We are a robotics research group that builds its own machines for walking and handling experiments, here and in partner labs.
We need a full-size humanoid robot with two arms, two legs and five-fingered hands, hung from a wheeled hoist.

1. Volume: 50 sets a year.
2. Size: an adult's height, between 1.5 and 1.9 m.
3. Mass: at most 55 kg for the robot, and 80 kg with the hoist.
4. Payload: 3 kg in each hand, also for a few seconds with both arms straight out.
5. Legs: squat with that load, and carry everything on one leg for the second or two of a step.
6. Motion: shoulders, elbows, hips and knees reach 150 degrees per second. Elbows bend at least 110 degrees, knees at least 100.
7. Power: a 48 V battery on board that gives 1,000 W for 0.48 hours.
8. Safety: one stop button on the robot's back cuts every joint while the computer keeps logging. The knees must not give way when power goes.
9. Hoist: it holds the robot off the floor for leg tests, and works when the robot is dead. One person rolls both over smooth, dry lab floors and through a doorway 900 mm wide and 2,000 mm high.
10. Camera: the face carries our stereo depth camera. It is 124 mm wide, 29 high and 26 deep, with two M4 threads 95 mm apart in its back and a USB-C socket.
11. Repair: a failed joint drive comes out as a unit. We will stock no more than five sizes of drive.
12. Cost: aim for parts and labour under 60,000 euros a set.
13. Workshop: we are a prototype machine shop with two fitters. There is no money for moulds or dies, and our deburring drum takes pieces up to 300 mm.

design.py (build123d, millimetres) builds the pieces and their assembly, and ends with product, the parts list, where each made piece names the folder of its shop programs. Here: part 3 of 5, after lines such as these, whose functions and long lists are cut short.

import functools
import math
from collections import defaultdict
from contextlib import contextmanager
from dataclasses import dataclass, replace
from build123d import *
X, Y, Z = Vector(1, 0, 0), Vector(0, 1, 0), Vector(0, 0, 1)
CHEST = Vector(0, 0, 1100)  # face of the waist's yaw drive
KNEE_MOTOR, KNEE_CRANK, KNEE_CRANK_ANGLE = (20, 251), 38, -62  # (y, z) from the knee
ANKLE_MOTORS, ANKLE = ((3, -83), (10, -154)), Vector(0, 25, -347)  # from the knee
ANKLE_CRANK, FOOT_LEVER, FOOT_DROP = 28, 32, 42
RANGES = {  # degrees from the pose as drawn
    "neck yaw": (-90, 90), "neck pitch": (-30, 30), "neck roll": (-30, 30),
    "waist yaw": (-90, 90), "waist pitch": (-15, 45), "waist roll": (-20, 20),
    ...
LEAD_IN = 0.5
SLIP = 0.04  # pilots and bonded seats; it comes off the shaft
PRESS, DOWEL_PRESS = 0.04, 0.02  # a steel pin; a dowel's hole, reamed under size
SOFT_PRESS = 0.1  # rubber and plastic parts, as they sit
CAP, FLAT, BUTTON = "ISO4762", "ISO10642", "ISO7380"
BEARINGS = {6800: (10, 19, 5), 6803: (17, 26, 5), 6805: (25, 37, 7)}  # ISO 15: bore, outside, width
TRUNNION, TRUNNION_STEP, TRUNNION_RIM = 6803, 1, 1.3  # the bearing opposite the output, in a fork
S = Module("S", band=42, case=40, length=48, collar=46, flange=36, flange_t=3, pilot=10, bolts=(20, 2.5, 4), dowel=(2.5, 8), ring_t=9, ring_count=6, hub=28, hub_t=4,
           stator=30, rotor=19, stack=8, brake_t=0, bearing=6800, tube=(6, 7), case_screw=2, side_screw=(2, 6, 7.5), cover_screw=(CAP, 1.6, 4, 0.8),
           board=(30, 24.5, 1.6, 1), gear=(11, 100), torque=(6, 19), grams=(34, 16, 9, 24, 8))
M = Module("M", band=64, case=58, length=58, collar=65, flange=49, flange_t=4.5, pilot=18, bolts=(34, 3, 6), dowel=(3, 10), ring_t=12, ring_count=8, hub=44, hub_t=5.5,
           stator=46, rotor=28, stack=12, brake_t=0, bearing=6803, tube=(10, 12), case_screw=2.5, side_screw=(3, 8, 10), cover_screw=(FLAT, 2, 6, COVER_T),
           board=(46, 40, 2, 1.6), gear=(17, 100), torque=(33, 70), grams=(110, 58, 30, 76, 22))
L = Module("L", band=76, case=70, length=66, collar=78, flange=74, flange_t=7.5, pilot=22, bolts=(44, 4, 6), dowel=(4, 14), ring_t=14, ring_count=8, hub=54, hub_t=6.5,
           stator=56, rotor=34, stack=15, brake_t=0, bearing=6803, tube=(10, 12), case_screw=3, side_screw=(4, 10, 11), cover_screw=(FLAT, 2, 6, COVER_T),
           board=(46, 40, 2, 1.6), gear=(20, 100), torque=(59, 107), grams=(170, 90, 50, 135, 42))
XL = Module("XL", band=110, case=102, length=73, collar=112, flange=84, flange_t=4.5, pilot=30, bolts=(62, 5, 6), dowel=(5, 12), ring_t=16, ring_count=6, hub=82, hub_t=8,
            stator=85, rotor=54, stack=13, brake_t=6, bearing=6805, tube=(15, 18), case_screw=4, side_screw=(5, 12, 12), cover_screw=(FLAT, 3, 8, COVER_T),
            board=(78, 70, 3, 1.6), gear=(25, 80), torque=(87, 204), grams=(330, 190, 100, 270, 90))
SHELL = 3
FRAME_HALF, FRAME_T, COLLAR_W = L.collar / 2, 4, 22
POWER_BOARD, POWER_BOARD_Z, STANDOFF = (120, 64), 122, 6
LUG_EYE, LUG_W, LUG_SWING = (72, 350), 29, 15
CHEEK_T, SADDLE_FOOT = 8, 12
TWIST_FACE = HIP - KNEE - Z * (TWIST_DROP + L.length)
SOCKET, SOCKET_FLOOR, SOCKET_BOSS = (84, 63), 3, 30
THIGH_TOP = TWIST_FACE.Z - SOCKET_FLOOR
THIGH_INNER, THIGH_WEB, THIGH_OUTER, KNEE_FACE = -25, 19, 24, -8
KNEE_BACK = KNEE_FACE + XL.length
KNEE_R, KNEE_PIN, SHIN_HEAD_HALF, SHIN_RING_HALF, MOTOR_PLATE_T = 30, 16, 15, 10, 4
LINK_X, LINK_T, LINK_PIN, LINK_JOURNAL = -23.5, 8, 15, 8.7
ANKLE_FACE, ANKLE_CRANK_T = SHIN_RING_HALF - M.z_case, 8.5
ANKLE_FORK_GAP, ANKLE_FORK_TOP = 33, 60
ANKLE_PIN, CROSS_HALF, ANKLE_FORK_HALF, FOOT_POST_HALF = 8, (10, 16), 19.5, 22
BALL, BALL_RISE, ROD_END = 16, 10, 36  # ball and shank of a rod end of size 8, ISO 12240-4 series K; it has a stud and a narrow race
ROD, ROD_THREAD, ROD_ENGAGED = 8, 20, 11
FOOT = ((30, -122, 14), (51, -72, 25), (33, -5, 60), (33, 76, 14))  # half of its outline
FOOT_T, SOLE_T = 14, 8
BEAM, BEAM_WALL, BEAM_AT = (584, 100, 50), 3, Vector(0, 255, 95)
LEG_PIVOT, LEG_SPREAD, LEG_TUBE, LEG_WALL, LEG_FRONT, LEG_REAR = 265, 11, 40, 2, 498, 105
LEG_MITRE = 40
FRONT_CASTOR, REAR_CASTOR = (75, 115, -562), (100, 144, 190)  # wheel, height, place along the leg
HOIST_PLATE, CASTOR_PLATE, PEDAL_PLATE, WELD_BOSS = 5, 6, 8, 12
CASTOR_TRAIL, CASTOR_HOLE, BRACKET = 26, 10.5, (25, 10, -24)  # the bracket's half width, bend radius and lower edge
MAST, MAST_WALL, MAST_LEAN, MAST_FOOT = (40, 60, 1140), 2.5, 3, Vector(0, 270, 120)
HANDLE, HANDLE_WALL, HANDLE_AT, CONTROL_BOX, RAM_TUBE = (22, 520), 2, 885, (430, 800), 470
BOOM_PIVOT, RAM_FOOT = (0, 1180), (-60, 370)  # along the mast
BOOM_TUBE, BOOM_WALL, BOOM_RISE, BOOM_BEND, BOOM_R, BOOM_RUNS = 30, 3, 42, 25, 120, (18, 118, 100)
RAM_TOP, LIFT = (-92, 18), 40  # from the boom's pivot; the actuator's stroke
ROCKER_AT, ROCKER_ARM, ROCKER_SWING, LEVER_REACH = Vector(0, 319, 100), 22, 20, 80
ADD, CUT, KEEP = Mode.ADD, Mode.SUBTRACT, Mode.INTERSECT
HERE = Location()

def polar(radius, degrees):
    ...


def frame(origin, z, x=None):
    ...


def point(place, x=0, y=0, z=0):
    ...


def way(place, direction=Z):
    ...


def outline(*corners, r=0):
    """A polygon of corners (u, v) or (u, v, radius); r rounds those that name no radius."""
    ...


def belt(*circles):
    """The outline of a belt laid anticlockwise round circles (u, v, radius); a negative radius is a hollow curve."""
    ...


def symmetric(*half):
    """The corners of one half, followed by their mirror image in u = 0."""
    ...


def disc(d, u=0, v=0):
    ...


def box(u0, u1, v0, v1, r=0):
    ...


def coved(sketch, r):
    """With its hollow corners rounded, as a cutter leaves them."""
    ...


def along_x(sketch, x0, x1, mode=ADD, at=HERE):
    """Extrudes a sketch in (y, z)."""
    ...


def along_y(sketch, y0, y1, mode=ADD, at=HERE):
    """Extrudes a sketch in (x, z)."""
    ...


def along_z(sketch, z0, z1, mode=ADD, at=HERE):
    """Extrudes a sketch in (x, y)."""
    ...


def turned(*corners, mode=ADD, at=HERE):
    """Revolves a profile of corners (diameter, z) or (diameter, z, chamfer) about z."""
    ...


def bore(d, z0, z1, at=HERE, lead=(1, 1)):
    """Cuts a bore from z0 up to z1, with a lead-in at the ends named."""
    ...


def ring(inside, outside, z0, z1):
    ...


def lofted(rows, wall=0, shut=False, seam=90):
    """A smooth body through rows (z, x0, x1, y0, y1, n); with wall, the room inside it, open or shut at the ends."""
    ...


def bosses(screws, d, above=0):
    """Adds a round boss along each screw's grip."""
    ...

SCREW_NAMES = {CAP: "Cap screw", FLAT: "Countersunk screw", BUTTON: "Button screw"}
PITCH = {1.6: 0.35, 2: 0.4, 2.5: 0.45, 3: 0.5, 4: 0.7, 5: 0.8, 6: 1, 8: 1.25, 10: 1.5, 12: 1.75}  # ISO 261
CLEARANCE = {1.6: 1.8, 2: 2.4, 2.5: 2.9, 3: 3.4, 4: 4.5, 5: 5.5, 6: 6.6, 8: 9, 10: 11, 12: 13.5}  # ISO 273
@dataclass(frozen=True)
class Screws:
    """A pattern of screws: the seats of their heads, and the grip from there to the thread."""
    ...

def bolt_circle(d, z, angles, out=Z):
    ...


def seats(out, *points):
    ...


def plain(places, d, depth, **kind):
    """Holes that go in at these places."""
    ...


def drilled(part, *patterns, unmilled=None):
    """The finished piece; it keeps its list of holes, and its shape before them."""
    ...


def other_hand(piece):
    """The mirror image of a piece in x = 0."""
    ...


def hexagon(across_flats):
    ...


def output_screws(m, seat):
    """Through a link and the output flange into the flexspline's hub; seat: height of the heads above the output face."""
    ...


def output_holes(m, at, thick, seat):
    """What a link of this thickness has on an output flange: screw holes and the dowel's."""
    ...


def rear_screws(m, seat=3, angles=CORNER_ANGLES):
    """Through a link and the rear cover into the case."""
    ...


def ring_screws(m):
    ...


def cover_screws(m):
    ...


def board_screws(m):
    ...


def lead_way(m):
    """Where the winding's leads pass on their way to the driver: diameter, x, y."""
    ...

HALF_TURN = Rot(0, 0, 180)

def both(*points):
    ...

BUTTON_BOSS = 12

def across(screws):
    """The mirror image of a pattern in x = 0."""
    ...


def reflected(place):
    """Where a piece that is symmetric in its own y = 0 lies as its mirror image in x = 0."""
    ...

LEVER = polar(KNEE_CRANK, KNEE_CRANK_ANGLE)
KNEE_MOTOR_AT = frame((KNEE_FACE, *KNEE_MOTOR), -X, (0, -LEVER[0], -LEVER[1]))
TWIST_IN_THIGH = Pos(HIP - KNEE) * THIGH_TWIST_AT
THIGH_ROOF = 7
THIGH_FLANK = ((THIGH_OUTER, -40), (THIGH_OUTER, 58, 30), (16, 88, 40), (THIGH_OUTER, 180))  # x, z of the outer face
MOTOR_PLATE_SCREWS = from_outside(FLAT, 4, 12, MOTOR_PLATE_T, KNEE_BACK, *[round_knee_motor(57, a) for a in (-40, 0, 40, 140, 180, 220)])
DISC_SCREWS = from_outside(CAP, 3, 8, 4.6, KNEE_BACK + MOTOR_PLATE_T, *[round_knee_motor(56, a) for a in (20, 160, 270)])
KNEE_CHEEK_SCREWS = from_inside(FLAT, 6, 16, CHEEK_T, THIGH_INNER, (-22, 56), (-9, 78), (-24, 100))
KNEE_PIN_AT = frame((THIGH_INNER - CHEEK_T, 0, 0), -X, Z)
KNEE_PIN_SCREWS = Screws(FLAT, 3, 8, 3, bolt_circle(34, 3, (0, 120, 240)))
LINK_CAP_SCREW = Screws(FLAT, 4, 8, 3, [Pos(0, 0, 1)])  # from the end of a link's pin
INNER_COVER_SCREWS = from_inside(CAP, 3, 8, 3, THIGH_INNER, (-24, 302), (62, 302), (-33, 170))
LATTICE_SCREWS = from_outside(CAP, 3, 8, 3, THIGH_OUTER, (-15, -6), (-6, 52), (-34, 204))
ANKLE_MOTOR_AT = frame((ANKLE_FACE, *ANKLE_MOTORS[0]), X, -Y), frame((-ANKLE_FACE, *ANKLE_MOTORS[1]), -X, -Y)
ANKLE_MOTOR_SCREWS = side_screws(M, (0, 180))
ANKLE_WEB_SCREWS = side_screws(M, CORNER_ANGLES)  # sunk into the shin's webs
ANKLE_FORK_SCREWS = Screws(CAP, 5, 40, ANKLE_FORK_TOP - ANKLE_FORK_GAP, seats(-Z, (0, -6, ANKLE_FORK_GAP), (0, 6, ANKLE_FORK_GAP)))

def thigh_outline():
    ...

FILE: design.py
def drum_outline(grow=0):
    return belt((*KNEE_MOTOR, 62 + grow), (52, THIGH_TOP - 10, 10 + grow), (-2, THIGH_TOP - 10, 10 + grow))


@functools.cache
def make_thigh_frame_left():
    """A channel, open to the inner side, with a drum for the knee drive on its outer side."""
    roof = THIGH_TOP - THIGH_ROOF
    with BuildPart() as thigh:
        along_x(thigh_outline(), THIGH_INNER, THIGH_OUTER)
        along_y(outline(*THIGH_FLANK, (40, 180), (40, -40)), -60, 100, CUT)
        along_x(drum_outline(), THIGH_OUTER, KNEE_BACK)
        along_x(belt((*KNEE_MOTOR, 58), (-12, 126, 14), (22, 126, 14)), THIGH_INNER, 10, CUT)
        along_x(disc(116, *KNEE_MOTOR), THIGH_INNER, THIGH_WEB, CUT)
        along_x(outline((-60, -50), (80, -50), (80, 130), (0, 130), (0, 45, 6), (-60, 45)), THIGH_INNER, 10, CUT)
        along_x(box(-60, 80, -50, 45), THIGH_INNER, SHIN_HEAD_HALF + 1, CUT)
        along_x(box(0, 80, 0, 60, r=10), THIGH_INNER, SHIN_HEAD_HALF + 1, CUT)
        along_x(box(20, 100, 100, 215), THIGH_INNER, LINK_X + LINK_T + 1.5, CUT)  # the link swings over the rear wall
        along_x(box(TWIST_FACE.Y - 30, TWIST_FACE.Y + 30, roof - 25, roof, r=5.5), THIGH_INNER, KNEE_BACK, CUT)  # room for the twist drive's screws
        along_x(disc(XL.case + 2, *KNEE_MOTOR), THIGH_OUTER, KNEE_BACK, CUT)
        along_x(disc(XL.case, *KNEE_MOTOR), 0, KNEE_BACK, CUT)
        along_x(outline((6, 104), (46, 182), (-26, 182), r=10), 0, 40, CUT)
        bore(SOCKET_BOSS, SOCKET_FLOOR, SOCKET_FLOOR + THIGH_ROOF, TWIST_IN_THIGH, (0, 0))
    pin = plain(seats(-X, (SHIN_HEAD_HALF + 1, 0, 0)), KNEE_PIN, THIGH_OUTER - SHIN_HEAD_HALF - 1, reamed=True, countersink=KNEE_PIN + 2 * LEAD_IN)
    return drilled(thigh, pin, output_screws(L, SOCKET_FLOOR + THIGH_ROOF).at(TWIST_IN_THIGH).clear(), MOTOR_PLATE_SCREWS.tapped(), KNEE_CHEEK_SCREWS.tapped(),
                   INNER_COVER_SCREWS.tapped(), LATTICE_SCREWS.only(0).tapped(8), LATTICE_SCREWS.only(1, 2).tapped())


def make_thigh_frame_right():
    return other_hand(make_thigh_frame_left())


@functools.cache
def make_knee_motor_plate_left():
    with BuildPart() as plate:
        along_x(disc(124, *KNEE_MOTOR), KNEE_BACK, KNEE_BACK + MOTOR_PLATE_T)
        along_x(disc(78, *KNEE_MOTOR), KNEE_BACK, KNEE_BACK + MOTOR_PLATE_T, CUT)
    return drilled(plate, knee_motor_screws().clear(), MOTOR_PLATE_SCREWS.clear(), DISC_SCREWS.tapped(MOTOR_PLATE_T))


def make_knee_motor_plate_right():
    return other_hand(make_knee_motor_plate_left())


def knee_motor_screws():
    return replace(rear_screws(XL, MOTOR_PLATE_T), kind=FLAT).at(KNEE_MOTOR_AT)


@functools.cache
def make_knee_cheek_left():
    with BuildPart() as cheek:
        along_x(belt((0, 0, KNEE_R), (-2, 104, 6), (-30, 104, 6)), THIGH_INNER - CHEEK_T, THIGH_INNER)
        along_x(box(-40, 40, -40, 45), THIGH_INNER - 1, THIGH_INNER, CUT)  # the link's cap passes here
        along_x(disc(KNEE_PIN + 7), THIGH_INNER - 1, -SHIN_HEAD_HALF - 1.2)
        bore(KNEE_PIN, THIGH_INNER - CHEEK_T, -SHIN_HEAD_HALF, frame((0, 0, 0), X), (1, 0))
    return drilled(cheek, KNEE_CHEEK_SCREWS.clear(), KNEE_PIN_SCREWS.at(KNEE_PIN_AT).tapped(CHEEK_T))


def make_knee_cheek_right():
    return other_hand(make_knee_cheek_left())


def make_knee_pin():
    d, length = KNEE_PIN - SLIP, THIGH_OUTER - THIGH_INNER + CHEEK_T - 0.5
    with BuildPart() as pin:
        turned((6, -length), (d, -length, 1), (d, 0), (44, 0), (44, 3, 1), (6, 3))
    return drilled(pin, KNEE_PIN_SCREWS.clear())


def pin_thread(place, d, through=0):
    """The thread for a shoulder screw that stands at this place."""
    return Screws(CAP, d - 2, d - 1, 0, [place]).tapped(through)


def link_cap_holes(at):
    return plain([at], 10, 2, flat=True, through=False) + LINK_CAP_SCREW.at(at).tapped()


def make_knee_crank():
    thick = KNEE_FACE + SHIN_HEAD_HALF
    with BuildPart() as crank:
        along_z(belt((0, 0, 38), (-KNEE_CRANK, 0, 11)), 0, thick)
        along_z(disc(LINK_PIN - SLIP, -KNEE_CRANK, 0), thick, thick + LINK_JOURNAL)
        bore(XL.pilot, 0, thick, lead=(1, 0))
    return drilled(crank, output_holes(XL, HERE, thick, 2), link_cap_holes(Pos(-KNEE_CRANK, 0, thick + LINK_JOURNAL)))


def make_knee_link_pin():
    with BuildPart() as pin:
        turned((0, -2 * SHIN_HEAD_HALF), (LINK_PIN + PRESS, -2 * SHIN_HEAD_HALF, LEAD_IN), (LINK_PIN + PRESS, -1), (LINK_PIN - SLIP, 0), (LINK_PIN - SLIP, LINK_JOURNAL, 0.3), (0, LINK_JOURNAL))
    return drilled(pin, link_cap_holes(Pos(0, 0, LINK_JOURNAL)))


def make_knee_link_cap():
    with BuildPart() as cap:
        turned((0, -1.8), (9.9, -1.8, 0.3), (9.9, 0), (LINK_PIN + 6, 0), (LINK_PIN + 6, 1), (0, 1))
    return drilled(cap, LINK_CAP_SCREW.clear())


def make_knee_bush():
    with BuildPart() as bush:
        turned((KNEE_PIN, -11), (KNEE_PIN + 2, -11, 0.3), (KNEE_PIN + 2, 0), (KNEE_PIN + 8, 0), (KNEE_PIN + 8, 1), (KNEE_PIN, 1))
    return bush.part


def make_knee_link():
    """Pushes with up to 11.7 kN at the bottom of a squat."""
    length = math.hypot(*KNEE_MOTOR)
    with BuildPart() as link:
        along_z(belt((0, 0, 12), (21, -37, -30), (length - 21, -37, -30), (length, 0, 12), (length - 21, 37, -30), (21, 37, -30)), 0, LINK_T)
    return drilled(link, plain(seats(Z, (0, 0, LINK_T), (length, 0, LINK_T)), LINK_PIN + 2, LINK_T, reamed=True))


def make_shin_frame():
    (upper, lower), r = ANKLE_MOTORS, M.collar / 2
    y, z = ANKLE.Y, ANKLE.Z + ANKLE_FORK_TOP
    head = coved(belt((0, 0, KNEE_R - 1), (-10, -38, 10), (*LEVER, 13), (0, 0, KNEE_R - 1), (-20, 33, 10), (-40, 18, -12)), 7)
    blade = belt((0, -20, 20), (-33, -48, -12), (*upper, r), (-30, -122, -14), (*lower, r), (-36, -198, -30), (y - 12, z, 0), (y + 12, z, 0), (66, -196, -35),
                 (*lower, r), (43, -115, -14), (*upper, r), (38, -50, -12))
    with BuildPart() as shin:
        along_x(coved(blade + head, 7), -SHIN_RING_HALF, SHIN_RING_HALF)
        along_x(head, -SHIN_HEAD_HALF, SHIN_HEAD_HALF)
        for at in ANKLE_MOTOR_AT:
            bore(M.case, M.z_case - 2 * SHIN_RING_HALF, M.z_case, at)
        for sign in (1, -1):
            along_x(belt((14, -208, 12), (21, -258, 8)), *sorted((2 * sign, 12 * sign)), CUT)
    return drilled(shin, *[ANKLE_MOTOR_SCREWS.at(at).clear() for at in ANKLE_MOTOR_AT], ANKLE_FORK_SCREWS.at(Pos(ANKLE)).tapped(),
                   *[ANKLE_WEB_SCREWS.at(at).clear(sunk=12, wide=7.5) for at in ANKLE_MOTOR_AT],
                   *[plain(seats(X, (SHIN_HEAD_HALF, *at)), d, 2 * SHIN_HEAD_HALF, reamed=True) for d, at in ((KNEE_PIN + 2, (0, 0)), (LINK_PIN, LEVER))])


@functools.cache
def make_thigh_disc_left():
    """The round cover over the knee drive."""
    face, (y, z) = KNEE_BACK + MOTOR_PLATE_T + 10, KNEE_MOTOR

    def drop(grow):
        return belt((y, z, 67 + grow), (y + 16, z + 92, 10 + grow), (y - 12, z + 92, 10 + grow))
    with BuildPart() as cover:
        along_x(drop(0), KNEE_BACK - 8, face)
        fillet(cover.faces().sort_by(Axis.X)[-1].edges(), 6)
        along_x(drop(-SHELL), 0, face - SHELL, CUT)
        along_x(drum_outline(0.5), 0, KNEE_BACK + 0.5, CUT)
        along_z(disc(SOCKET[0] + 1, TWIST_FACE.X, TWIST_FACE.Y), THIGH_TOP - 1, 400, CUT)
        along_x(box(-60, 100, z - 16, z + 22), 0, KNEE_BACK + 3, CUT)
        along_x(belt((y, z - 22, 14), (y, z + 22, 14)), face - 1.2, face, CUT)
        bosses(DISC_SCREWS, 10, above=3.4)
    return drilled(cover, DISC_SCREWS.clear(sunk=6))


def make_thigh_disc_right():
    return other_hand(make_thigh_disc_left())


@functools.cache
def make_thigh_lattice_left():
    with BuildPart() as cover:
        along_x(belt((0, 8, KNEE_R - 3), (229, 20, -200), (66, 206, 4), (-37, 213, 4)), 18, 50)
        along_y(outline((THIGH_OUTER, -40), (THIGH_OUTER, 60), (17, 88), (THIGH_OUTER, 176), (THIGH_OUTER, 240), (48, 240), (40, 180, 200), (29, 90, 200), (33, 40, 100), (30, -40)), -60, 100, KEEP)
        along_x(disc(126, *KNEE_MOTOR), 0, 60, CUT)
        for window in (outline((-30, 196), (-24, 160), (36, 174), r=5), outline((-26, 148), (-8, 60), (46, 166), r=7)):
            along_x(window, 0, 60, CUT)
        along_x(belt((5, -2, 11), (6, 34, 6)), 29, 60, CUT)
    return drilled(cover, LATTICE_SCREWS.clear(sunk=20))


def make_thigh_lattice_right():
    return other_hand(make_thigh_lattice_left())


@functools.cache
def make_thigh_inner_cover_left():
    rows = ((112, -32, -14, -36, 38, 4), (170, -33, -13, -41, 58, 4), (215, -35, -11, -43, 76, 3.4), (251, -39, -7, -45, 84, 3),
            (290, -35, -11, -44, 78, 3.6), (318, -33, -13, -30, 69, 4), (346, -32, -14, -6, 54, 4))
    with BuildPart() as posts:
        bosses(INNER_COVER_SCREWS, 10, above=12)
        add(lofted(rows, 1.2), mode=KEEP)
    with BuildPart() as cover:
        add(lofted(rows))
        add(lofted(rows, 2.5, True), mode=CUT)
        along_x(box(-80, 120, 100, 360), THIGH_INNER, 10, CUT)
        add(posts.part)
        for window in (belt((34, 232, 11), (34, 268, 12)), belt((-6, 262, 5), (-2, 284, 7)), belt((-8, 208, 5), (-6, 236, 7)), belt((8, 168, 5), (14, 186, 8)),
                       belt((4, 128, 6), (10, 146, 8)), belt((24, 304, 5), (24, 324, 5))):
            along_x(window, -60, 0, CUT)
    return drilled(cover, INNER_COVER_SCREWS.clear(sunk=12))


def make_thigh_inner_cover_right():
    return other_hand(make_thigh_inner_cover_left())


# ---------------------------------------------------------------- ankle and foot, from the ankle's centre

CRANK_STUD = Pos(-ANKLE_CRANK, 0, ANKLE_CRANK_T)
FOOT_STUDS = [frame((sign * FOOT_POST_HALF, -FOOT_LEVER, 0), X * sign) for sign in (1, -1)]
PITCH_PINS = [frame((sign * CROSS_HALF[0], 0, 0), X * sign) for sign in (1, -1)]
ROLL_PINS = [frame((0, sign * CROSS_HALF[1], 0), Y * sign) for sign in (1, -1)]
ANKLE_EAR, ANKLE_BUSH, ROLL_PIN = 9, 8, 14
ROLL_SEATS = [pin * Pos(0, 0, ANKLE_EAR + 0.6 - ROLL_PIN) for pin in ROLL_PINS]  # the shoulders reach into the cross, so their threads aren't bent
FOOT_SCREWS = Screws(CAP, 5, 12, 6, seats(-Z, *both((15, -30, -FOOT_DROP - 6), (15, 18, -FOOT_DROP - 6))))


def stud_thread(place, through=0):
    return Screws(CAP, ROD, ROD, 0, [place]).tapped(through)


def make_ankle_crank():
    with BuildPart() as crank:
        along_z(belt((0, 0, 27), (-ANKLE_CRANK, 0, 8)), 0, ANKLE_CRANK_T)
        bore(M.pilot, 0, ANKLE_CRANK_T)
    return drilled(crank, output_holes(M, HERE, ANKLE_CRANK_T, 4.5), stud_thread(CRANK_STUD, ANKLE_CRANK_T), plain(bolt_circle(45, ANKLE_CRANK_T, (0, 60, 120, 240, 300)), 4, ANKLE_CRANK_T))


def make_ankle_fork():
    gap = CROSS_HALF[0] + 0.5
    with BuildPart() as fork:
        along_y(outline(*symmetric((gap, ANKLE_FORK_GAP, 5.5), (gap, -12), (ANKLE_FORK_HALF, -12), (ANKLE_FORK_HALF, 42, 14), (SHIN_RING_HALF, ANKLE_FORK_TOP))), -12, 12)
        along_x(belt((0, 0, 12), (0, ANKLE_FORK_TOP, 12)), -ANKLE_FORK_HALF, ANKLE_FORK_HALF, KEEP)
    return drilled(fork, ANKLE_FORK_SCREWS.clear(), plain(seats(X, (ANKLE_FORK_HALF, 0, 0)), ANKLE_PIN + 2, 2 * ANKLE_FORK_HALF, reamed=True))


def make_ankle_cross():
    (x, y), seat = CROSS_HALF, ROLL_SEATS[0].position.Y
    with BuildPart() as cross:
        along_y(box(-x, x, -8, 8, r=3), -y, y)
    return drilled(cross, plain(PITCH_PINS[:1], ANKLE_PIN - DOWEL_PRESS, 2 * x, reamed=True), plain(ROLL_PINS, ANKLE_PIN, y - seat, flat=True, through=False),
                   pin_thread(ROLL_SEATS[0], ANKLE_PIN, 2 * seat))


def make_foot_bracket():
    near, front = CROSS_HALF[1] + 0.5, -FOOT_LEVER - 8
    far = near + ANKLE_EAR
    with BuildPart() as bracket:
        along_z(outline(*symmetric((FOOT_POST_HALF, front), (FOOT_POST_HALF, -far), (9, -far, 6.5), (9, -near))), -FOOT_DROP, 9)
        along_y(outline(*symmetric((FOOT_POST_HALF, -FOOT_DROP), (FOOT_POST_HALF, 9, 4))), front, far, KEEP)
        along_z(box(-9, 9, near, far, r=2), -FOOT_DROP, 9)
        along_z(box(-FOOT_POST_HALF, FOOT_POST_HALF, front, far), -FOOT_DROP, 6 - FOOT_DROP)
        along_y(box(-10, 10, 10 - FOOT_DROP, -12, r=5.5), front, -near, CUT)
    return drilled(bracket, plain(seats(-Y, (0, front, 0)), ANKLE_PIN + 6, -far - front, flat=True, through=False), plain(seats(-Y, (0, -far, 0)), ANKLE_PIN + 2, 2 * far, reamed=True),
                   *[stud_thread(p) for p in FOOT_STUDS], FOOT_SCREWS.only(0, 1).tapped(), FOOT_SCREWS.only(2, 3).tapped(6))


def make_foot_plate():
    low = -FOOT_DROP - FOOT_T
    with BuildPart() as plate:
        along_z(outline(*symmetric(*FOOT)), low, -FOOT_DROP)
        chamfer(plate.faces().sort_by(Axis.Z)[-1].edges(), 2)
        for pocket in (outline(*symmetric((26, -116, 10), (44, -72, 18), (35, -40, 8))), box(-27, 27, -20, 8, r=8), box(-27, 27, 28, 70, r=8)):
            along_z(pocket, low, -FOOT_DROP - 4, CUT)
    return drilled(plate, FOOT_SCREWS.clear(sunk=FOOT_T - 6))


def make_sole():
    with BuildPart() as sole:
        along_z(outline(*symmetric(*FOOT)), 0, SOLE_T)
    return drilled(sole)


def make_ball_stud():
    """Its collar stands on z = 0."""
    with BuildPart() as stud:
        turned((0, -ROD), (ROD, -ROD, LEAD_IN), (ROD, BALL_RISE), (0, BALL_RISE))
        along_z(hexagon(11), 0, 2.5)
        with Locations((0, 0, BALL_RISE)):
            Sphere(BALL / 2)
    return stud.part


def make_rod_end():
    """The ball's centre is the origin; the stud comes along x and the rod along z."""
    with BuildPart() as end:
        along_x(belt((0, 0, 11.5), (0, 17, 5)), -3.5, 3.5)
        turned((0, 13), (8, 13), (12.5, 19), (12.5, ROD_END, LEAD_IN), (0, ROD_END))
        along_z(disc(ROD), ROD_END - 2 * ROD, ROD_END, CUT)
        Sphere(BALL / 2 + 0.03, rotation=(0, 90, 0), mode=CUT)
    return end.part


def push_rod(between_balls):
    length = between_balls - 2 * (ROD_END - ROD_ENGAGED)
    relief = [(ROD, ROD_THREAD - 2.5), (ROD - 1.7, ROD_THREAD - 2.5), (ROD - 1.7, ROD_THREAD), (ROD, ROD_THREAD)]
    with BuildPart() as rod:
        turned((0, 0), (ROD, 0, 0.8), *relief, *[(d, length - z) for d, z in reversed(relief)], (ROD, length, 0.8), (0, length))
    return drilled(rod)


def ankle_balls(k):
    return point(ANKLE_MOTOR_AT[k] * CRANK_STUD, z=BALL_RISE), point(Pos(ANKLE) * FOOT_STUDS[k], z=BALL_RISE)


def ankle_rod_length(k):
    return (ankle_balls(k)[0] - ankle_balls(k)[1]).length


def make_long_ankle_rod():
    return push_rod(ankle_rod_length(0))


def make_short_ankle_rod():
    return push_rod(ankle_rod_length(1))


# ---------------------------------------------------------------- hoist

MAST_AT = Pos(MAST_FOOT) * Rot(-MAST_LEAN, 0, 0)
LEG_AT = Pos(BEAM_AT + X * LEG_PIVOT) * Rot(0, 0, LEG_SPREAD)
BOOM_AT = Pos(point(MAST_AT, 0, *BOOM_PIVOT))
HOOK = CHEST + Vector(0, *LUG_EYE)
UPRIGHT = Location(Plane.YZ)  # a plate drawn in (y, z)
FACING_BACK = frame((0, 0, 0), Y, -X)  # a plate drawn as seen from behind
LEVER_AT = Pos(-LEG_TUBE / 2, 80, 0) * Rot(0, 0, -LEG_SPREAD) * Pos(0, -PEDAL_PLATE, 0) * FACING_BACK  # on the left leg
LEVER_STUD = Pos(LEVER_REACH, 3, PEDAL_PLATE)
ROCKER_STUDS = [Pos(0, sign * ROCKER_ARM, PEDAL_PLATE) for sign in (1, -1)]
ROCKER_STOP, ROCKER_GAP = 30, ROCKER_AT.Y - BEAM_AT.Y - BEAM[1] / 2
DETENT_BALL, DETENT_HOLE, DETENT_T = 8, 7, 2.5
DETENTS = [Pos(*polar(ROCKER_STOP, a - 8), DETENT_T - ROCKER_GAP) for a in (0, -ROCKER_SWING, ROCKER_SWING)]  # from the rocker
DETENT_SCREWS = Screws(BUTTON, 3, 6, DETENT_T, seats(Z, (44, 6, DETENT_T), (44, -14, DETENT_T)))
DETENT_PLATE_AT = Pos(ROCKER_AT - Y * ROCKER_GAP) * FACING_BACK
BOX_BACK, BOX_EAR = MAST[1] / 2 + WELD_BOSS, 7
CONTROL_BOX_SCREWS = Screws(BUTTON, 8, 16, BOX_EAR, seats(Y, *[(0, BOX_BACK + BOX_EAR, z) for z in (CONTROL_BOX[0] - 16, CONTROL_BOX[1] + 34)]))


def tube_section(w, h, wall):
    return box(-w / 2, w / 2, -h / 2, h / 2, r=2 * wall) - box(wall - w / 2, w / 2 - wall, wall - h / 2, h / 2 - wall, r=wall)


def plate_piece(sketch, thick, *holes, tapped=()):
    """A laser-cut plate with holes (diameter, x, y)."""
    with BuildPart() as plate:
        along_z(sketch, 0, thick)
        for hole in holes:
            along_z(disc(*hole), 0, thick, CUT)
    return drilled(plate, *tapped)


def make_base_beam():
    length, w, h = BEAM
    with BuildPart() as beam:
        along_x(tube_section(w, h, BEAM_WALL), -length / 2, length / 2)
        unmilled = beam.part
        for turn in (HERE, HALF_TURN):  # the legs swing in these mouths
            along_y(box(LEG_PIVOT - 44, length, BEAM_WALL - h / 2, h / 2 - BEAM_WALL, r=7), -w, w, CUT, turn)
    return drilled(beam, plain(seats(Z, *both((LEG_PIVOT, 0, h / 2))), 10.2, h), DETENT_SCREWS.at(Pos(-BEAM_AT) * DETENT_PLATE_AT).tapped(BEAM_WALL), unmilled=unmilled)


def make_hoist_leg():
    with BuildPart() as leg:
        along_y(tube_section(LEG_TUBE, LEG_TUBE, LEG_WALL), -LEG_FRONT - 30, LEG_REAR)
        along_x(box(-60, 0, -60, 60), -30, 30, CUT, Pos(0, -LEG_FRONT, 0) * Rot(LEG_MITRE, 0, 0))
    return drilled(leg, plain(seats(Z, (0, 0, LEG_TUBE / 2)), 10.2, LEG_TUBE))


def make_thrust_washer():
    return ring(10.5, 30, 0, 1.5)


def make_castor_plate():
    y = FRONT_CASTOR[2]
    return plate_piece(belt((0, y, 26), (13, y + 85, 2), (-13, y + 85, 2)), CASTOR_PLATE, (CASTOR_HOLE, 0, y))


def make_castor_bracket():
    (half, radius, low), top, y, t = BRACKET, REAR_CASTOR[1] + CASTOR_PLATE - BEAM_AT.Z, REAR_CASTOR[2], CASTOR_PLATE
    with BuildPart() as bracket:
        along_x(outline((LEG_REAR, low), (LEG_REAR + t, low), (LEG_REAR + t, top - t, radius), (y + 30, top - t), (y + 30, top), (LEG_REAR, top, radius + t)), -half, half)
        along_z(belt((0, y, half), (-half, 0, 0), (half, 0, 0)), low, top, KEEP)
        along_z(disc(CASTOR_HOLE, 0, y), 0, top, CUT)
    return drilled(bracket)


def tread_finger(root, degrees):
    """The place of a rubber tread on a plate's finger; z runs along the finger."""
    return frame((*root, PEDAL_PLATE / 2), (*polar(1, degrees), 0), Z)


def finger_corners(place):
    return [tuple(point(place, 0, y, z))[:2] for y, z in ((6, 0), (6, 48), (-6, 48), (-6, 0))]


LEVER_TREAD, ROCKER_TREAD = tread_finger((56, 26), 25), tread_finger((78, 132), 212)


def make_leg_lever():
    sketch = outline((0, -14), (LEVER_REACH + 12, -8, 8), (LEVER_REACH + 12, 14, 6), (52, 14, 2), *finger_corners(LEVER_TREAD), (20, 14, 10), (0, 14))
    return plate_piece(sketch, PEDAL_PLATE, tapped=[stud_thread(LEVER_STUD, PEDAL_PLATE)])


def make_pedal_rocker():
    """Treading on one horn spreads the legs, on the other closes them."""
    half = [(44, -34, 16), (44, 22, 10), (38, 40, 20), (98, 104, 14), (92, 148, 6), *finger_corners(ROCKER_TREAD), (80, 108, 6), (0, 40, 20)]
    ends = [polar(ROCKER_STOP, 180 + a) for a in (-ROCKER_SWING, ROCKER_SWING)]
    slot = belt((*ends[0], 5.15), (-ROCKER_STOP - 1, 0, 5.15), (*ends[1], 5.15))
    plunger = Screws(CAP, 12, PEDAL_PLATE, 0, [DETENTS[0] * Pos(0, 0, ROCKER_GAP - DETENT_T + PEDAL_PLATE)])
    return plate_piece(outline(*symmetric(*half)) - slot, PEDAL_PLATE, (10.3, 0, 0), tapped=[plunger.tapped(PEDAL_PLATE), *[stud_thread(p, PEDAL_PLATE) for p in ROCKER_STUDS]])


def make_tread():
    with BuildPart() as tread:
        turned((0, 10), (22, 10, 3), (22, 58, 5), (0, 58))
        along_z(box((SOFT_PRESS - PEDAL_PLATE) / 2, (PEDAL_PLATE - SOFT_PRESS) / 2, -6, 6), 0, 48, CUT)
    return tread.part


def make_weld_boss():
    with BuildPart() as boss:
        turned((0, -WELD_BOSS), (24, -WELD_BOSS), (24, 0, LEAD_IN), (0, 0))
    return drilled(boss, stud_thread(HERE, WELD_BOSS))

def make_detent_plate():
    """Holds the legs closed, half spread or spread, with about 5 N m at the rocker."""
    holes = [(d, p.position.X, p.position.Y) for d, places in ((DETENT_HOLE, DETENTS), (CLEARANCE[3], DETENT_SCREWS.seats)) for p in places]
    return plate_piece(box(19, 50, -22, 13, r=4), DETENT_T, *holes)


def make_ball_plunger():
    """From the face that its ball runs on."""
    with BuildPart() as plunger:
        turned((DETENT_BALL + 0.1, 0.3), (12, 0.3, 1), (12, 22.3, 1), (0, 22.3), (0, DETENT_BALL + 0.1), (DETENT_BALL + 0.1, DETENT_BALL + 0.1))
        along_z(hexagon(6), 18, 23, CUT)
    return plunger.part


def make_plunger_ball():
    with BuildPart() as ball:
        with Locations((0, 0, math.sqrt(DETENT_BALL ** 2 - DETENT_HOLE ** 2) / 2)):
            Sphere(DETENT_BALL / 2)
    return ball.part


def tie_balls():
    return point(Pos(ROCKER_AT) * FACING_BACK * ROCKER_STUDS[0], z=BALL_RISE), point(LEG_AT * LEVER_AT * LEVER_STUD, z=BALL_RISE)


def make_tie_rod():
    return push_rod((tie_balls()[0] - tie_balls()[1]).length)


def make_mast():
    w, d, length = MAST
    with BuildPart() as mast:
        along_z(tube_section(w, d, MAST_WALL), -10, length)
        along_x(box(-60, 60, -30, 0), -30, 30, CUT, Rot(MAST_LEAN, 0, 0))
    return drilled(mast, plain(seats(X, (w / 2, 0, HANDLE_AT)), HANDLE[0], w))


def make_handle_bar():
    return ring(HANDLE[0] - 2 * HANDLE_WALL, HANDLE[0], -HANDLE[1] / 2, HANDLE[1] / 2)


def make_handle_plug():
    ribs = HANDLE[0] - 2 * HANDLE_WALL + SOFT_PRESS
    with BuildPart() as plug:
        turned((0, -12), (ribs, -12, 1), (ribs, 0), (HANDLE[0], 0), (HANDLE[0], 5, 2.5), (0, 5))
    return plug.part


def make_mast_cheek():
    return plate_piece(belt((0, 0, 22), (-20, -85, 3), (20, -85, 3)), HOIST_PLATE, (10.3, 0, 0))


def make_ram_foot_plate():
    return plate_piece(belt((0, 0, 16), (40, -70, 3), (58, -70, 3), (58, 14, 3)), HOIST_PLATE, (10.3, 0, 0))


def boom_path():
    """Places along the boom, z forward: its tail, both ends of its bend, its tip."""
    back, first, last = BOOM_RUNS
    root = Rot(90 - BOOM_RISE, 0, 0)
    bent = root * Pos(0, -BOOM_R, first) * Rot(BOOM_BEND, 0, 0) * Pos(0, BOOM_R, 0)
    return root * Pos(0, 0, -back), root * Pos(0, 0, first), bent, bent * Pos(0, 0, last)


def make_boom():
    tail, start, end, _ = boom_path()
    tube = tube_section(BOOM_TUBE, BOOM_TUBE, BOOM_WALL)
    with BuildPart() as boom:
        along_z(tube, 0, sum(BOOM_RUNS[:2]), at=tail)
        revolve(start * tube, Axis(point(start, y=-BOOM_R), X), BOOM_BEND)
        along_z(tube, 0, BOOM_RUNS[2], at=end)
    return drilled(boom, plain(seats(X, (BOOM_TUBE / 2, 0, 0)), 16, BOOM_TUBE))


def make_boom_sleeve():
    half = MAST[0] / 2 - 0.2
    with BuildPart() as sleeve:
        turned((10.2, -half), (15.9, -half, LEAD_IN), (15.9, half, LEAD_IN), (10.2, half))
    return drilled(sleeve)


def on_boom(place, along):
    return tuple(point(place, z=along))[1:]


def make_ram_top_plate():
    start = boom_path()[1]
    return plate_piece(belt((*RAM_TOP, 15), (*on_boom(start, -62), 7), (*on_boom(start, -8), 7)), HOIST_PLATE, (10.3, *RAM_TOP))


def make_hook_plate():
    tip, eye = boom_path()[3], tuple(HOOK - BOOM_AT.position)[1:]
    return plate_piece(belt((*eye, 13), (*on_boom(tip, -45), 8)), HOIST_PLATE, (10.3, *eye))


def ram_line():
    return point(MAST_AT, 0, *RAM_FOOT), point(BOOM_AT, 0, *RAM_TOP)


def make_ram_body():
    """From its lower eye."""
    with BuildPart() as body:
        along_x(belt((0, 0, 13), (0, 26, 13)), 0.3 - MAST[0] / 2, MAST[0] / 2 - 0.3)
        along_z(box(-24, 24, -30, 24, r=10), 24, 110)
        turned((0, 110), (40, 110), (40, RAM_TUBE, 2), (0, RAM_TUBE))
        along_z(disc(20.1), 130, RAM_TUBE, CUT)
        along_x(disc(10.1), -30, 30, CUT)
    return body.part


def make_ram_rod():
    """From its upper eye."""
    with BuildPart() as rod:
        along_z(disc(20), -640, -8)
        along_x(disc(24), 0.3 - BOOM_TUBE / 2, BOOM_TUBE / 2 - 0.3)
        along_x(disc(10.1), -30, 30, CUT)
    return rod.part


def make_ram_collar():
    """For lowering by hand."""
    with BuildPart() as collar:
        turned((20, -62), (44, -62, 2), (44, -28, 2), (20, -28))
    return collar.part


def make_control_box():
    with BuildPart() as case:
        along_x(outline((BOX_BACK, CONTROL_BOX[0]), (98, CONTROL_BOX[0], 6), (98, CONTROL_BOX[1], 18), (BOX_BACK, CONTROL_BOX[1])), -22, 22)
        along_y(belt(*[(0, seat.position.Z, 13) for seat in CONTROL_BOX_SCREWS.seats]), BOX_BACK, BOX_BACK + BOX_EAR)
    return drilled(case, CONTROL_BOX_SCREWS.clear())


def make_hoist_stop_button():
    with BuildPart() as button:
        turned((0, 0), (12, 0), (12, 10), (22, 10), (22, 22, 2), (0, 22))
    return button.part


def castor_screw():
    return Screws(BUTTON, 10, 16, CASTOR_PLATE, [Pos(0, 0, CASTOR_PLATE)])


def make_castor_head():
    """The swivel's upper race, from the face that bears on the leg."""
    with BuildPart() as head:
        turned((0, 0), (50, 0, 1), (50, -10, 2), (20, -10), (20, -20), (0, -20))
    return drilled(head, castor_screw().tapped())


def castor_fork(wheel, height, _):
    axle = (CASTOR_TRAIL, wheel / 2 - height)
    with BuildPart() as fork:
        along_x(belt((*axle, 9), (26, -22, 6), (-16, -22, 6)), -19, 19)
        along_x(box(-40, 60, -height, -24), -15, 15, CUT)
        along_z(disc(52), -24, -10.1)
        along_x(outline((24, -24), (50, -26), (68, -36), (70, -32), (52, -18), (24, -16)), -15, 15)  # brake pedal
        along_x(disc(8, *axle), -22, 22)
        along_z(disc(20.1), -20.1, 0, CUT)
    return fork.part


def castor_wheel(wheel, *_):
    with BuildPart() as part:
        turned((8.1, -14.8), (18, -14.8), (18, -8), (wheel - 24, -8), (wheel - 20, -13), (wheel, -13), (wheel, 13), (wheel - 20, 13), (wheel - 24, 8), (18, 8), (18, 14.8), (8.1, 14.8))
        fillet(part.edges().filter_by(GeomType.CIRCLE).sort_by(SortBy.RADIUS)[-2:], 8)
    return part.part


def make_front_castor_fork():
    return castor_fork(*FRONT_CASTOR)


def make_rear_castor_fork():
    return castor_fork(*REAR_CASTOR)


def make_front_castor_wheel():
    return castor_wheel(*FRONT_CASTOR)


def make_rear_castor_wheel():
    return castor_wheel(*REAR_CASTOR)


# ---------------------------------------------------------------- lists that the assembly fills

PLACES, BODIES, PIECES = defaultdict(list), defaultdict(list), {}
JOINS, JOINTS, COUPLES, DRIVES, LOOPS, STOPS, CABLES, ORDER = [], [], [], [], [], [], [], []
BENCHES, MODULES, WHEELS, TOOLS, FOLLOWERS = [ORDER], {}, [], [], []
LINED_JOINTS = ("yaw", "twist", "shoulder pitch", "knee")  # a cable runs through these modules


def listed(vector):
    return [round(v, 4) for v in vector]


def copy(piece, place, body):
    PLACES[piece].append(place)
    BODIES[body].append(f"{piece}-{len(PLACES[piece])}")
    return BODIES[body][-1]


def step(names, comes_from=None, travel=60):
    """comes_from: a direction, or a list of moves from the place outward."""
    if isinstance(comes_from, list):
        BENCHES[-1].append({"put": names, "path": [listed(move) for move in comes_from]})
    else:
        BENCHES[-1].append({"put": names, "from": listed(comes_from), "travel": travel} if comes_from is not None else {"put": names})


def put(piece, place, body, comes_from=None, travel=60, **joins):
    """Adds a copy in a step of its own; press=, glue= or weld= name what it is joined to."""
    name = copy(piece, place, body)
    step([name], comes_from, travel)
    for how, others in joins.items():
        JOINS.extend([name, other, how] for other in ([others] if isinstance(others, str) else others))
    return name


@contextmanager
def bench(name, comes_from=None, travel=100):
    """What is put inside is built aside, and then comes in as one."""
    BENCHES.append([])
    yield
    steps = BENCHES.pop()
    BENCHES[-1].append({"group": name, "steps": steps})
    step(["@" + name], comes_from, travel)


def fasten(screws, place, body, room=2):
    """Drives a pattern of screws, one step for each direction."""
    size = f"M{screws.d:g}x{screws.length:g}"
    piece, by_way = f"{SCREW_NAMES[screws.kind]} {size}", defaultdict(list)
    PIECES[piece] = {"bought": f"{screws.kind} {size}", "finish": "blackened steel"}
    for seat in screws.seats:
        by_way[tuple(listed(way(place * seat)))].append(copy(piece, place * seat, body))
    for out, names in by_way.items():
        step(names, out, screws.length + room)


def fit_bearing(number, place, outer, inner, comes_from, travel=30):
    """outer, inner: the bodies of the two rings."""
    rings = [copy(f"Bearing {number} outer", place, outer), copy(f"Bearing {number} inner", place, inner)]
    step(rings, comes_from, travel)
    return rings


def hinge(name, on, moves, at, axis, limits=None, **more):
    JOINTS.append({"name": name, "type": "hinge", "on": on, "moves": moves, "at": listed(at), "axis": listed(axis), **({"range": list(limits)} if limits else {}), **more})


def build_module(m, joint, at, case, output, comes_from=None, travel=100, trunnion=False, shade="", band=""):
    """Builds one module aside. case, output: the bodies of its two sides."""
    n, front, rotor, far = m.name, way(at), joint + " rotor", m.length + 5
    with bench(joint + " module", comes_from, travel):
        housing = put(f"Housing {n}{shade}", at, case)
        front_rings = fit_bearing(m.bearing, at * Pos(0, 0, m.z_motor), case, rotor, -front, far)
        stator = put(f"Stator {n}", at, case, -front, far, glue=housing)
        shaft = put(f"Motor shaft {n}", at, rotor, -front, far, press=front_rings[1])
        magnets = put(f"Rotor {n}", at, rotor, -front, far, glue=shaft)
        if m.brake_t:
            brake = [copy(f"Brake disc {n}", at, rotor), copy(f"Brake magnet {n}", at, case)]
            step(brake, -front, far)
            JOINS.extend([[brake[0], shaft, "glue"], [brake[1], housing, "glue"]])
        rear_rings = fit_bearing(m.bearing, at * Pos(0, 0, m.z_shield - m.width), case, rotor, -front, far)
        shield = put(f"End shield {n}", at, case, -front, far, press=[housing, rear_rings[0]])
        put(f"Lead sleeve {n}", at * Pos(*lead_way(m)[1:]), case, -front, 30, glue=shield)
        JOINS.extend([[front_rings[0], housing, "press"], [rear_rings[1], shaft, "press"]])
        put(f"Motor encoder ring {n}", at, rotor, -front, far, glue=shaft)
        put(f"Shaft seal {n}", at, case, front, 20, press=housing)
        wave, cup = copy(f"Wave generator {n}", at, rotor), copy(f"Flexspline {n}", at, output)
        step([copy(f"Reducer ring {n}{band}", at, case), cup, wave], front, 30)
        JOINS.append([wave, shaft, "press"])
        fasten(ring_screws(m), at, case)
        flange = put(f"Output flange {n}{shade}", at, output, front, 20)
        put(f"Dowel {n}", at * Pos(m.bolts[0] / 2, 0, 2.5 - m.dowel[1]), output, front, 20, press=flange)
        tube = put(f"Cable tube {n}", at, output, -front, far, glue=flange)
        put(f"Output encoder ring {n}", at, output, -front, 30, glue=tube)
        put("Driver board " + (n if m in (S, XL) else "M"), at * Pos(0, 0, m.z_board) * Rot(0, 180, 0), case, -front, 30)
        fasten(board_screws(m), at, case)
        if trunnion:
            with bench(joint + " trunnion", -front, 20):  # the bare cover lies on the anvil while its bearing is pressed on
                cover = put(f"Trunnion cover {n}{shade}", at, case)
                _, inner = fit_bearing(TRUNNION, at * Pos(0, 0, -m.length - TRUNNION_STEP - BEARINGS[TRUNNION][2]), output, case, -front, 12)
                JOINS.append([inner, cover, "press"])
        else:
            put(f"Rear cover {n}{shade}", at, case, -front, 20)
        fasten(cover_screws(m), at, case)
        if joint.endswith(LINED_JOINTS):
            put(f"Cable liner {n}", at, output, -front, far, glue=tube)
    hinge(rotor, case, rotor, point(at, z=m.z_stator - m.stack / 2), front)
    COUPLES.append({"follows": rotor, "drive": joint, "ratio": -m.gear[1], "between": [wave, cup], "unit": True})
    MODULES[joint] = m, at, case, output
    DRIVES.append({"joint": joint, "by": [stator, magnets], "rated": m.torque[0], "peak": m.torque[1], "speed": 225 if joint.endswith("hip pitch") else 180, "brake": bool(m.brake_t)})


# ---------------------------------------------------------------- materials and bought pieces

AL, HARD_AL, STEEL, STAINLESS = "aluminium 6061-T6", "aluminium 7075-T6", "structural steel S355", "stainless steel 303"
SILVER, BLACK, IVORY, CREAM = "#d6d7d9 paint", "#1c1c1e paint", "#d9d8d1 plastic", "#dedbcb paint"


def made(material, finish, *names, folder=None):
    for name in names:
        PIECES[name] = {"folder": folder or name.lower().replace(" ", "_"), "material": material, "finish": finish}


def bought(name, what, finish, grams, material=None):
    PIECES[name] = {"bought": what, "finish": finish, "grams": grams, **({"material": material} if material else {})}


def thread(male, d, z0, z1, pitch=None):
    return {"male": male, "d": d, "pitch": pitch or PITCH[d], "from": [0, 0, z0], "to": [0, 0, z1]}


def list_module_pieces(m):
    n = m.name
    reducer = f"strain wave reducer size {m.gear[0]}, {m.gear[1]}:1, flat, with sealed crossed-roller bearing"
    torque = [t / m.gear[1] / 0.75 for t in m.torque]
    motor = f"frameless motor {m.stator} x {m.stack}, 48 V, {torque[0]:.2f} N m rated, {torque[1]:.2f} N m peak, 3000 rpm"
    made(HARD_AL, SILVER, f"Housing {n}", f"Rear cover {n}", f"Output flange {n}")
    made(HARD_AL, "aluminium", f"Motor shaft {n}", f"End shield {n}")
    made(AL, "aluminium", f"Cable tube {n}")
    bought(f"Reducer ring {n}", reducer, BLACK, m.grams[0], "steel")
    bought(f"Flexspline {n}", reducer, "steel", m.grams[1])
    bought(f"Wave generator {n}", reducer, "steel", m.grams[2])
    bought(f"Stator {n}", motor, "copper", m.grams[3])
    bought(f"Rotor {n}", motor, "blackened steel", m.grams[4])
    bought(f"Shaft seal {n}", f"shaft seal {m.journal} x {m.seat - 3} x 2", "black rubber", 1, "rubber NBR")
    bought(f"Motor encoder ring {n}", f"magnetic encoder ring on a hub, bore {m.journal}, 18 bit", "blackened steel", round(m.journal / 4))
    bought(f"Output encoder ring {n}", f"magnetic encoder ring, bore {m.tube[1]}, 18 bit", "blackened steel", round(m.journal / 10))
    bought(f"Lead sleeve {n}", f"silicone sleeving, bore {lead_way(m)[0] - 0.5}, cut to length", "black rubber", 0.1, "silicone")
    bought(f"Cable liner {n}", f"nylon sleeve, bore {m.tube[0] - 0.5}, wall 0.2, cut to length", "white plastic", 0.5, "PA6")
    PIECES[f"Dowel {n}"] = {"bought": "ISO2338 %gx%g" % m.dowel}


for module in (S, M, L, XL):
    list_module_pieces(module)
for bearing in BEARINGS:
    PIECES[f"Bearing {bearing} outer"] = {"bought": f"BEARING {bearing}"}
    PIECES[f"Bearing {bearing} inner"] = {"bought": f"BEARING {bearing}"}
bought("Brake magnet XL", "spring-applied holding brake 85 x 6, 48 V 6 W, 1.5 N m", "steel", 90)
bought("Brake disc XL", "spring-applied holding brake 85 x 6, 48 V 6 W, 1.5 N m", "steel", 25)
made("FR4", "green plastic", "Driver board M", "Driver board XL")
bought("Driver board S", "miniature servo drive, round 30, 48 V 5 A peak, CAN, with two encoder readers", "green plastic", 5)

for module, shared in ((S, ("Housing", "Rear cover", "Output flange")), (L, ("Housing", "Trunnion cover", "Output flange"))):
    for kind in shared:
        made(HARD_AL, BLACK, f"{kind} {module.name} black", folder=f"{kind} {module.name}".lower().replace(" ", "_"))
PIECES["Reducer ring M bright"] = {**PIECES["Reducer ring M"], "finish": SILVER}
made(HARD_AL, SILVER, "Trunnion cover M", "Trunnion cover L", "Adapter M", "Adapter L", "Lifting lug", "Wrist crank", "Wrist gimbal", "Knee crank", "Ankle crank",
     "Hand bracket", "Foot bracket", "Neck deck")
made(AL, SILVER, "Chest collar", "Chest front plate", "Chest rear plate", "Battery tray", "Waist plate", "Waist guard", "Waist cross", "Hip seat",
     "Pelvis front plate", "Pelvis rear plate", "Shoulder saddle", "Arm tube", "Elbow crown", "Elbow cap", "Elbow saddle", "Forearm socket",
     "Forearm cheek", "Wrist block", "Thigh socket", "Shin frame", "Ankle fork", "Neck post", "Hip rear arm")
made(AL, BLACK, "Neck bracket", "Head plate", "Waist drive cheek", "Waist idle cheek", "Hip carrier", "Foot plate", "Battery door")
made("alloy steel 42CrMo4", "steel", "Knee pin", "Knee link", "Knee link pin", "Ankle cross")  # the stock comes quenched and tempered, at 30 HRC
made(STAINLESS, "stainless steel", "Knee link cap", "Long ankle rod", "Short ankle rod", "Tie rod")
made("steel C45", "blackened steel", "Detent plate")
made("phosphor bronze", "bronze", "Wrist link")
made("ASA", IVORY, "Helmet", "Face frame", "Neck front cover", "Neck rear cover", "Chest panel", "Back shell", "Shoulder yoke", "Pelvis cover", "Hip cap", "Forearm sleeve")
made("ASA", "black plastic", "Chest bib")
made("rubber NR", "black rubber", "Sole")
made(STEEL, CREAM, "Base beam", "Hoist leg", "Castor plate", "Castor bracket", "Leg lever", "Pedal rocker", "Weld boss", "Mast", "Handle bar", "Mast cheek",
     "Ram foot plate", "Boom", "Boom sleeve", "Ram top plate", "Hook plate")
HAND = "five-finger hand with six lead screw servos, 48 V 50 W, CAN"
RAM = "electric lift actuator with lead screw, 24 V 4 A, 6000 N, with lowering collar"
for hand in ("left", "right"):
    made(HARD_AL, SILVER, f"Shoulder bracket {hand}", f"Hip fork {hand}")
    made(AL, SILVER, *[f"{n} {hand}" for n in ("Elbow drive cheek", "Elbow idle cheek", "Thigh frame", "Knee motor plate", "Knee cheek")])
    made("ASA", IVORY, *[f"{n} {hand}" for n in ("Chest flank", "Hip cover", "Thigh disc", "Thigh lattice", "Thigh inner cover")])
    bought(f"Palm {hand}", HAND, "white plastic", 400)
    bought(f"Fingertip {hand}", HAND, "white plastic", 9)
for piece, grams in (("Finger", 12), ("Finger link", 1), ("Thumb base", 16), ("Thumb", 36)):
    bought(piece, HAND, "white plastic", grams)
bought("Battery", "lithium-ion battery 48 V 10 Ah, 40 A peak, in a case with protection board, 50 A and 3 A fuses and a socket on each side", "black plastic", 2500)
bought("Battery pad", "self-adhesive EPDM foam strip 12 x 3", "black rubber", 1, "foam")
bought("Cable grommet", "rubber grommet for a 16 hole in 4 mm plate", "black rubber", 1, "rubber")
bought("Computer", "embedded computer 24 V 40 W with six CAN ports and USB 3", "dark grey paint", 320)
bought("Contactor", "DC contactor 60 V 60 A with precharge, coil 48 V 2 W", "black plastic", 150)
bought("Converter", "DC-DC converter 48 V to 24 V, 200 W", "aluminium", 140)
bought("Inertial sensor", "inertial sensor, six axes, 9 to 60 V 0.5 W, CAN", "black plastic", 18)
bought("Stop button", "emergency stop button 16 mm, twist release, two break contacts, 60 V 1 A", "red plastic", 22)
bought("Power button", "latching push button switch 16 mm, 60 V 5 A", "black plastic", 14)
bought("Button nut", "panel nut M16 x 1", "black plastic", 1)
PIECES["Stop button"]["threads"] = PIECES["Power button"]["threads"] = [thread(True, 16, 0, -26, pitch=1)]
PIECES["Button nut"]["threads"] = [thread(False, 16, -BUTTON_BOSS, -BUTTON_BOSS - 4, pitch=1)]
bought("Camera", "stereo depth camera 124 x 29 x 26, USB-C 5 V 3 W", SILVER, 105)
bought("Camera window", "stereo depth camera 124 x 29 x 26, USB-C 5 V 3 W", "black plastic", 5)
bought("Standoff", "hexagon standoff M3 x 6, male-female", "brass", 1)
PIECES["Standoff"]["threads"] = [thread(True, 3, 0, -FRAME_T), thread(False, 3, STANDOFF, 1)]
made("FR4", "green plastic", "Power board")
bought("Knee bush", "wrapped PTFE-lined flanged bush 16 x 18 x 12, flange 24, ISO 3547", "bronze", 6)
bought("Sleeve plug", "blanking grommet 24", "black rubber", 3, "rubber")
for piece, grams in (("Ball stud", 20), ("Rod end", 26)):
    bought(piece, "high-angle rod end M8 with hardened M8 stud, 30 degrees each way, 8 kN static", "steel", grams)
PIECES["Ball stud"]["threads"] = [thread(True, ROD, 0, -ROD)]
PIECES["Rod end"]["threads"] = [thread(False, ROD, ROD_END, ROD_END - 2 * ROD)]
PIECES["Thin nut M8"], PIECES["Thin nut M12"], PIECES["Ankle pin"] = {"bought": "ISO4035 M8"}, {"bought": "ISO4035 M12"}, {"bought": "ISO2338 8x40"}
for piece, between in (("Long ankle rod", ankle_balls(0)), ("Short ankle rod", ankle_balls(1)), ("Tie rod", tie_balls())):
    shank = (between[0] - between[1]).length - 2 * (ROD_END - ROD_ENGAGED)
    PIECES[piece]["threads"] = [thread(True, ROD, ROD_THREAD - 2.5, 0), thread(True, ROD, shank - ROD_THREAD + 2.5, shank)]
bought("Thrust washer", "nylon thrust washer 10.5 x 30 x 1.5", "white plastic", 1, "PA6")
for piece, grams in (("Ball plunger", 10), ("Plunger ball", 2)):
    bought(piece, "spring plunger M12 x 22 with ball 8, heavy spring, 66 to 110 N", "blackened steel", grams)
PIECES["Ball plunger"]["threads"] = [thread(True, 12, 22.3, 0.3)]
bought("Tread", "rubber lever grip for flat bar 12 x 8", "black rubber", 18, "rubber")
bought("Handle plug", "ribbed tube plug 22", "black plastic", 4, "HDPE")
bought("Ram body", RAM, "light grey plastic", 1900)
bought("Ram rod", RAM, "chrome", 650)
bought("Ram collar", RAM, "#a8262c plastic", 40)
bought("Control box", "hoist control box with 24 V 2.9 Ah lead battery, fuse, up and down keys and stop button", "light grey plastic", 3000)
bought("Hoist stop button", PIECES["Control box"]["bought"], "red plastic", 10)
CASTOR = "swivel castor with brake, tapped M10, 100 kg"
bought("Castor head", CASTOR, "bronze", 90)
for piece, grams in (("Front castor", 130), ("Rear castor", 190)):
    bought(piece + " fork", CASTOR, "black plastic", grams)
    bought(piece + " wheel", CASTOR, "dark grey plastic", grams)


# ---------------------------------------------------------------- assembly, in its order

@dataclass(frozen=True)
class Side:
    """Takes what is drawn for the left side to this side."""
    name: str
    sign: int

    def __call__(self, word):
        return f"{self.name} {word}"

    @property
    def other(self):
        return RIGHT if self is LEFT else LEFT

    def turn(self, place):
        """For a piece that is symmetric in its own y = 0."""
        return place if self.sign > 0 else reflected(place)

    def shift(self, place):
        """For a piece that is symmetric in its own x = 0, or made in two hands."""
        return place if self.sign > 0 else reflected(place) * HALF_TURN

    def v(self, vector):
        return Vector(self.sign * vector.X, vector.Y, vector.Z)

    def fasten(self, screws, place, body):
        fasten(screws.at(place) if self.sign > 0 else across(screws.at(place)), HERE, body)

    def hinge(self, joint, on, moves, at, axis):
        hinge(self(joint), on, moves, self.v(at), self.v(axis) * self.sign, RANGES.get(joint))


SIDES = LEFT, RIGHT = Side("left", 1), Side("right", -1)


def fit_bush(d, length, place, body, into):
    bought(f"Bush {d}x{length}", f"wrapped PTFE-lined bush {d} x {d + 2} x {length}, ISO 3547", "bronze", round(d * length / 40, 1))
    return put(f"Bush {d}x{length}", place, body, way(place), length + 16, press=into)


def fit_shoulder_screw(d, length, place, body):
    bought(f"Shoulder screw {d}x{length:g}", f"low-head shoulder screw {d} x {length:g}, M{d - 2}, class 12.9", "blackened steel", d)
    PIECES[f"Shoulder screw {d}x{length:g}"]["threads"] = [thread(True, d - 2, 0, 1 - d)]
    return put(f"Shoulder screw {d}x{length:g}", place, body, way(place), 32)


def fit_bolt(middle, out, grip, body):
    """An M10 pivot bolt with its lock nut."""
    fasten(Screws(CAP, 10, 5 * math.ceil((grip + 13) / 5), grip, seats(out, middle + out * grip / 2)), HERE, body)
    PIECES["Lock nut M10"] = {"bought": "ISO7040 M10", "finish": "blackened steel"}
    put("Lock nut M10", frame(middle - out * grip / 2, -out), body, -out, 18)


def fit_rod(piece, name, studs, bodies, comes_from):
    """A rod with a ball joint at each end, set by half turns and locked by nuts; it closes a loop."""
    a, b = [point(stud, z=BALL_RISE) for stud in studs]
    run = (b - a).normalized()
    square = way(studs[0]) - run * way(studs[0]).dot(run)
    with bench(name, comes_from, 25):
        put(piece, frame(a + run * (ROD_END - ROD_ENGAGED), run), name)
        for ball, stud, body, along in zip((a, b), studs, bodies, (run, -run)):
            put("Thin nut M8", frame(ball + along * ROD_END, along), name, -along, 18)
            step([copy("Rod end", frame(ball, along, square), name), copy("Ball stud", stud, body)], -along, 14)
    JOINTS.append({"name": name, "type": "ball", "on": bodies[0], "moves": name, "at": listed(a), "axis": listed(run)})
    LOOPS.append({"between": [name, bodies[1]], "type": "ball", "at": listed(b), "axis": listed(run)})
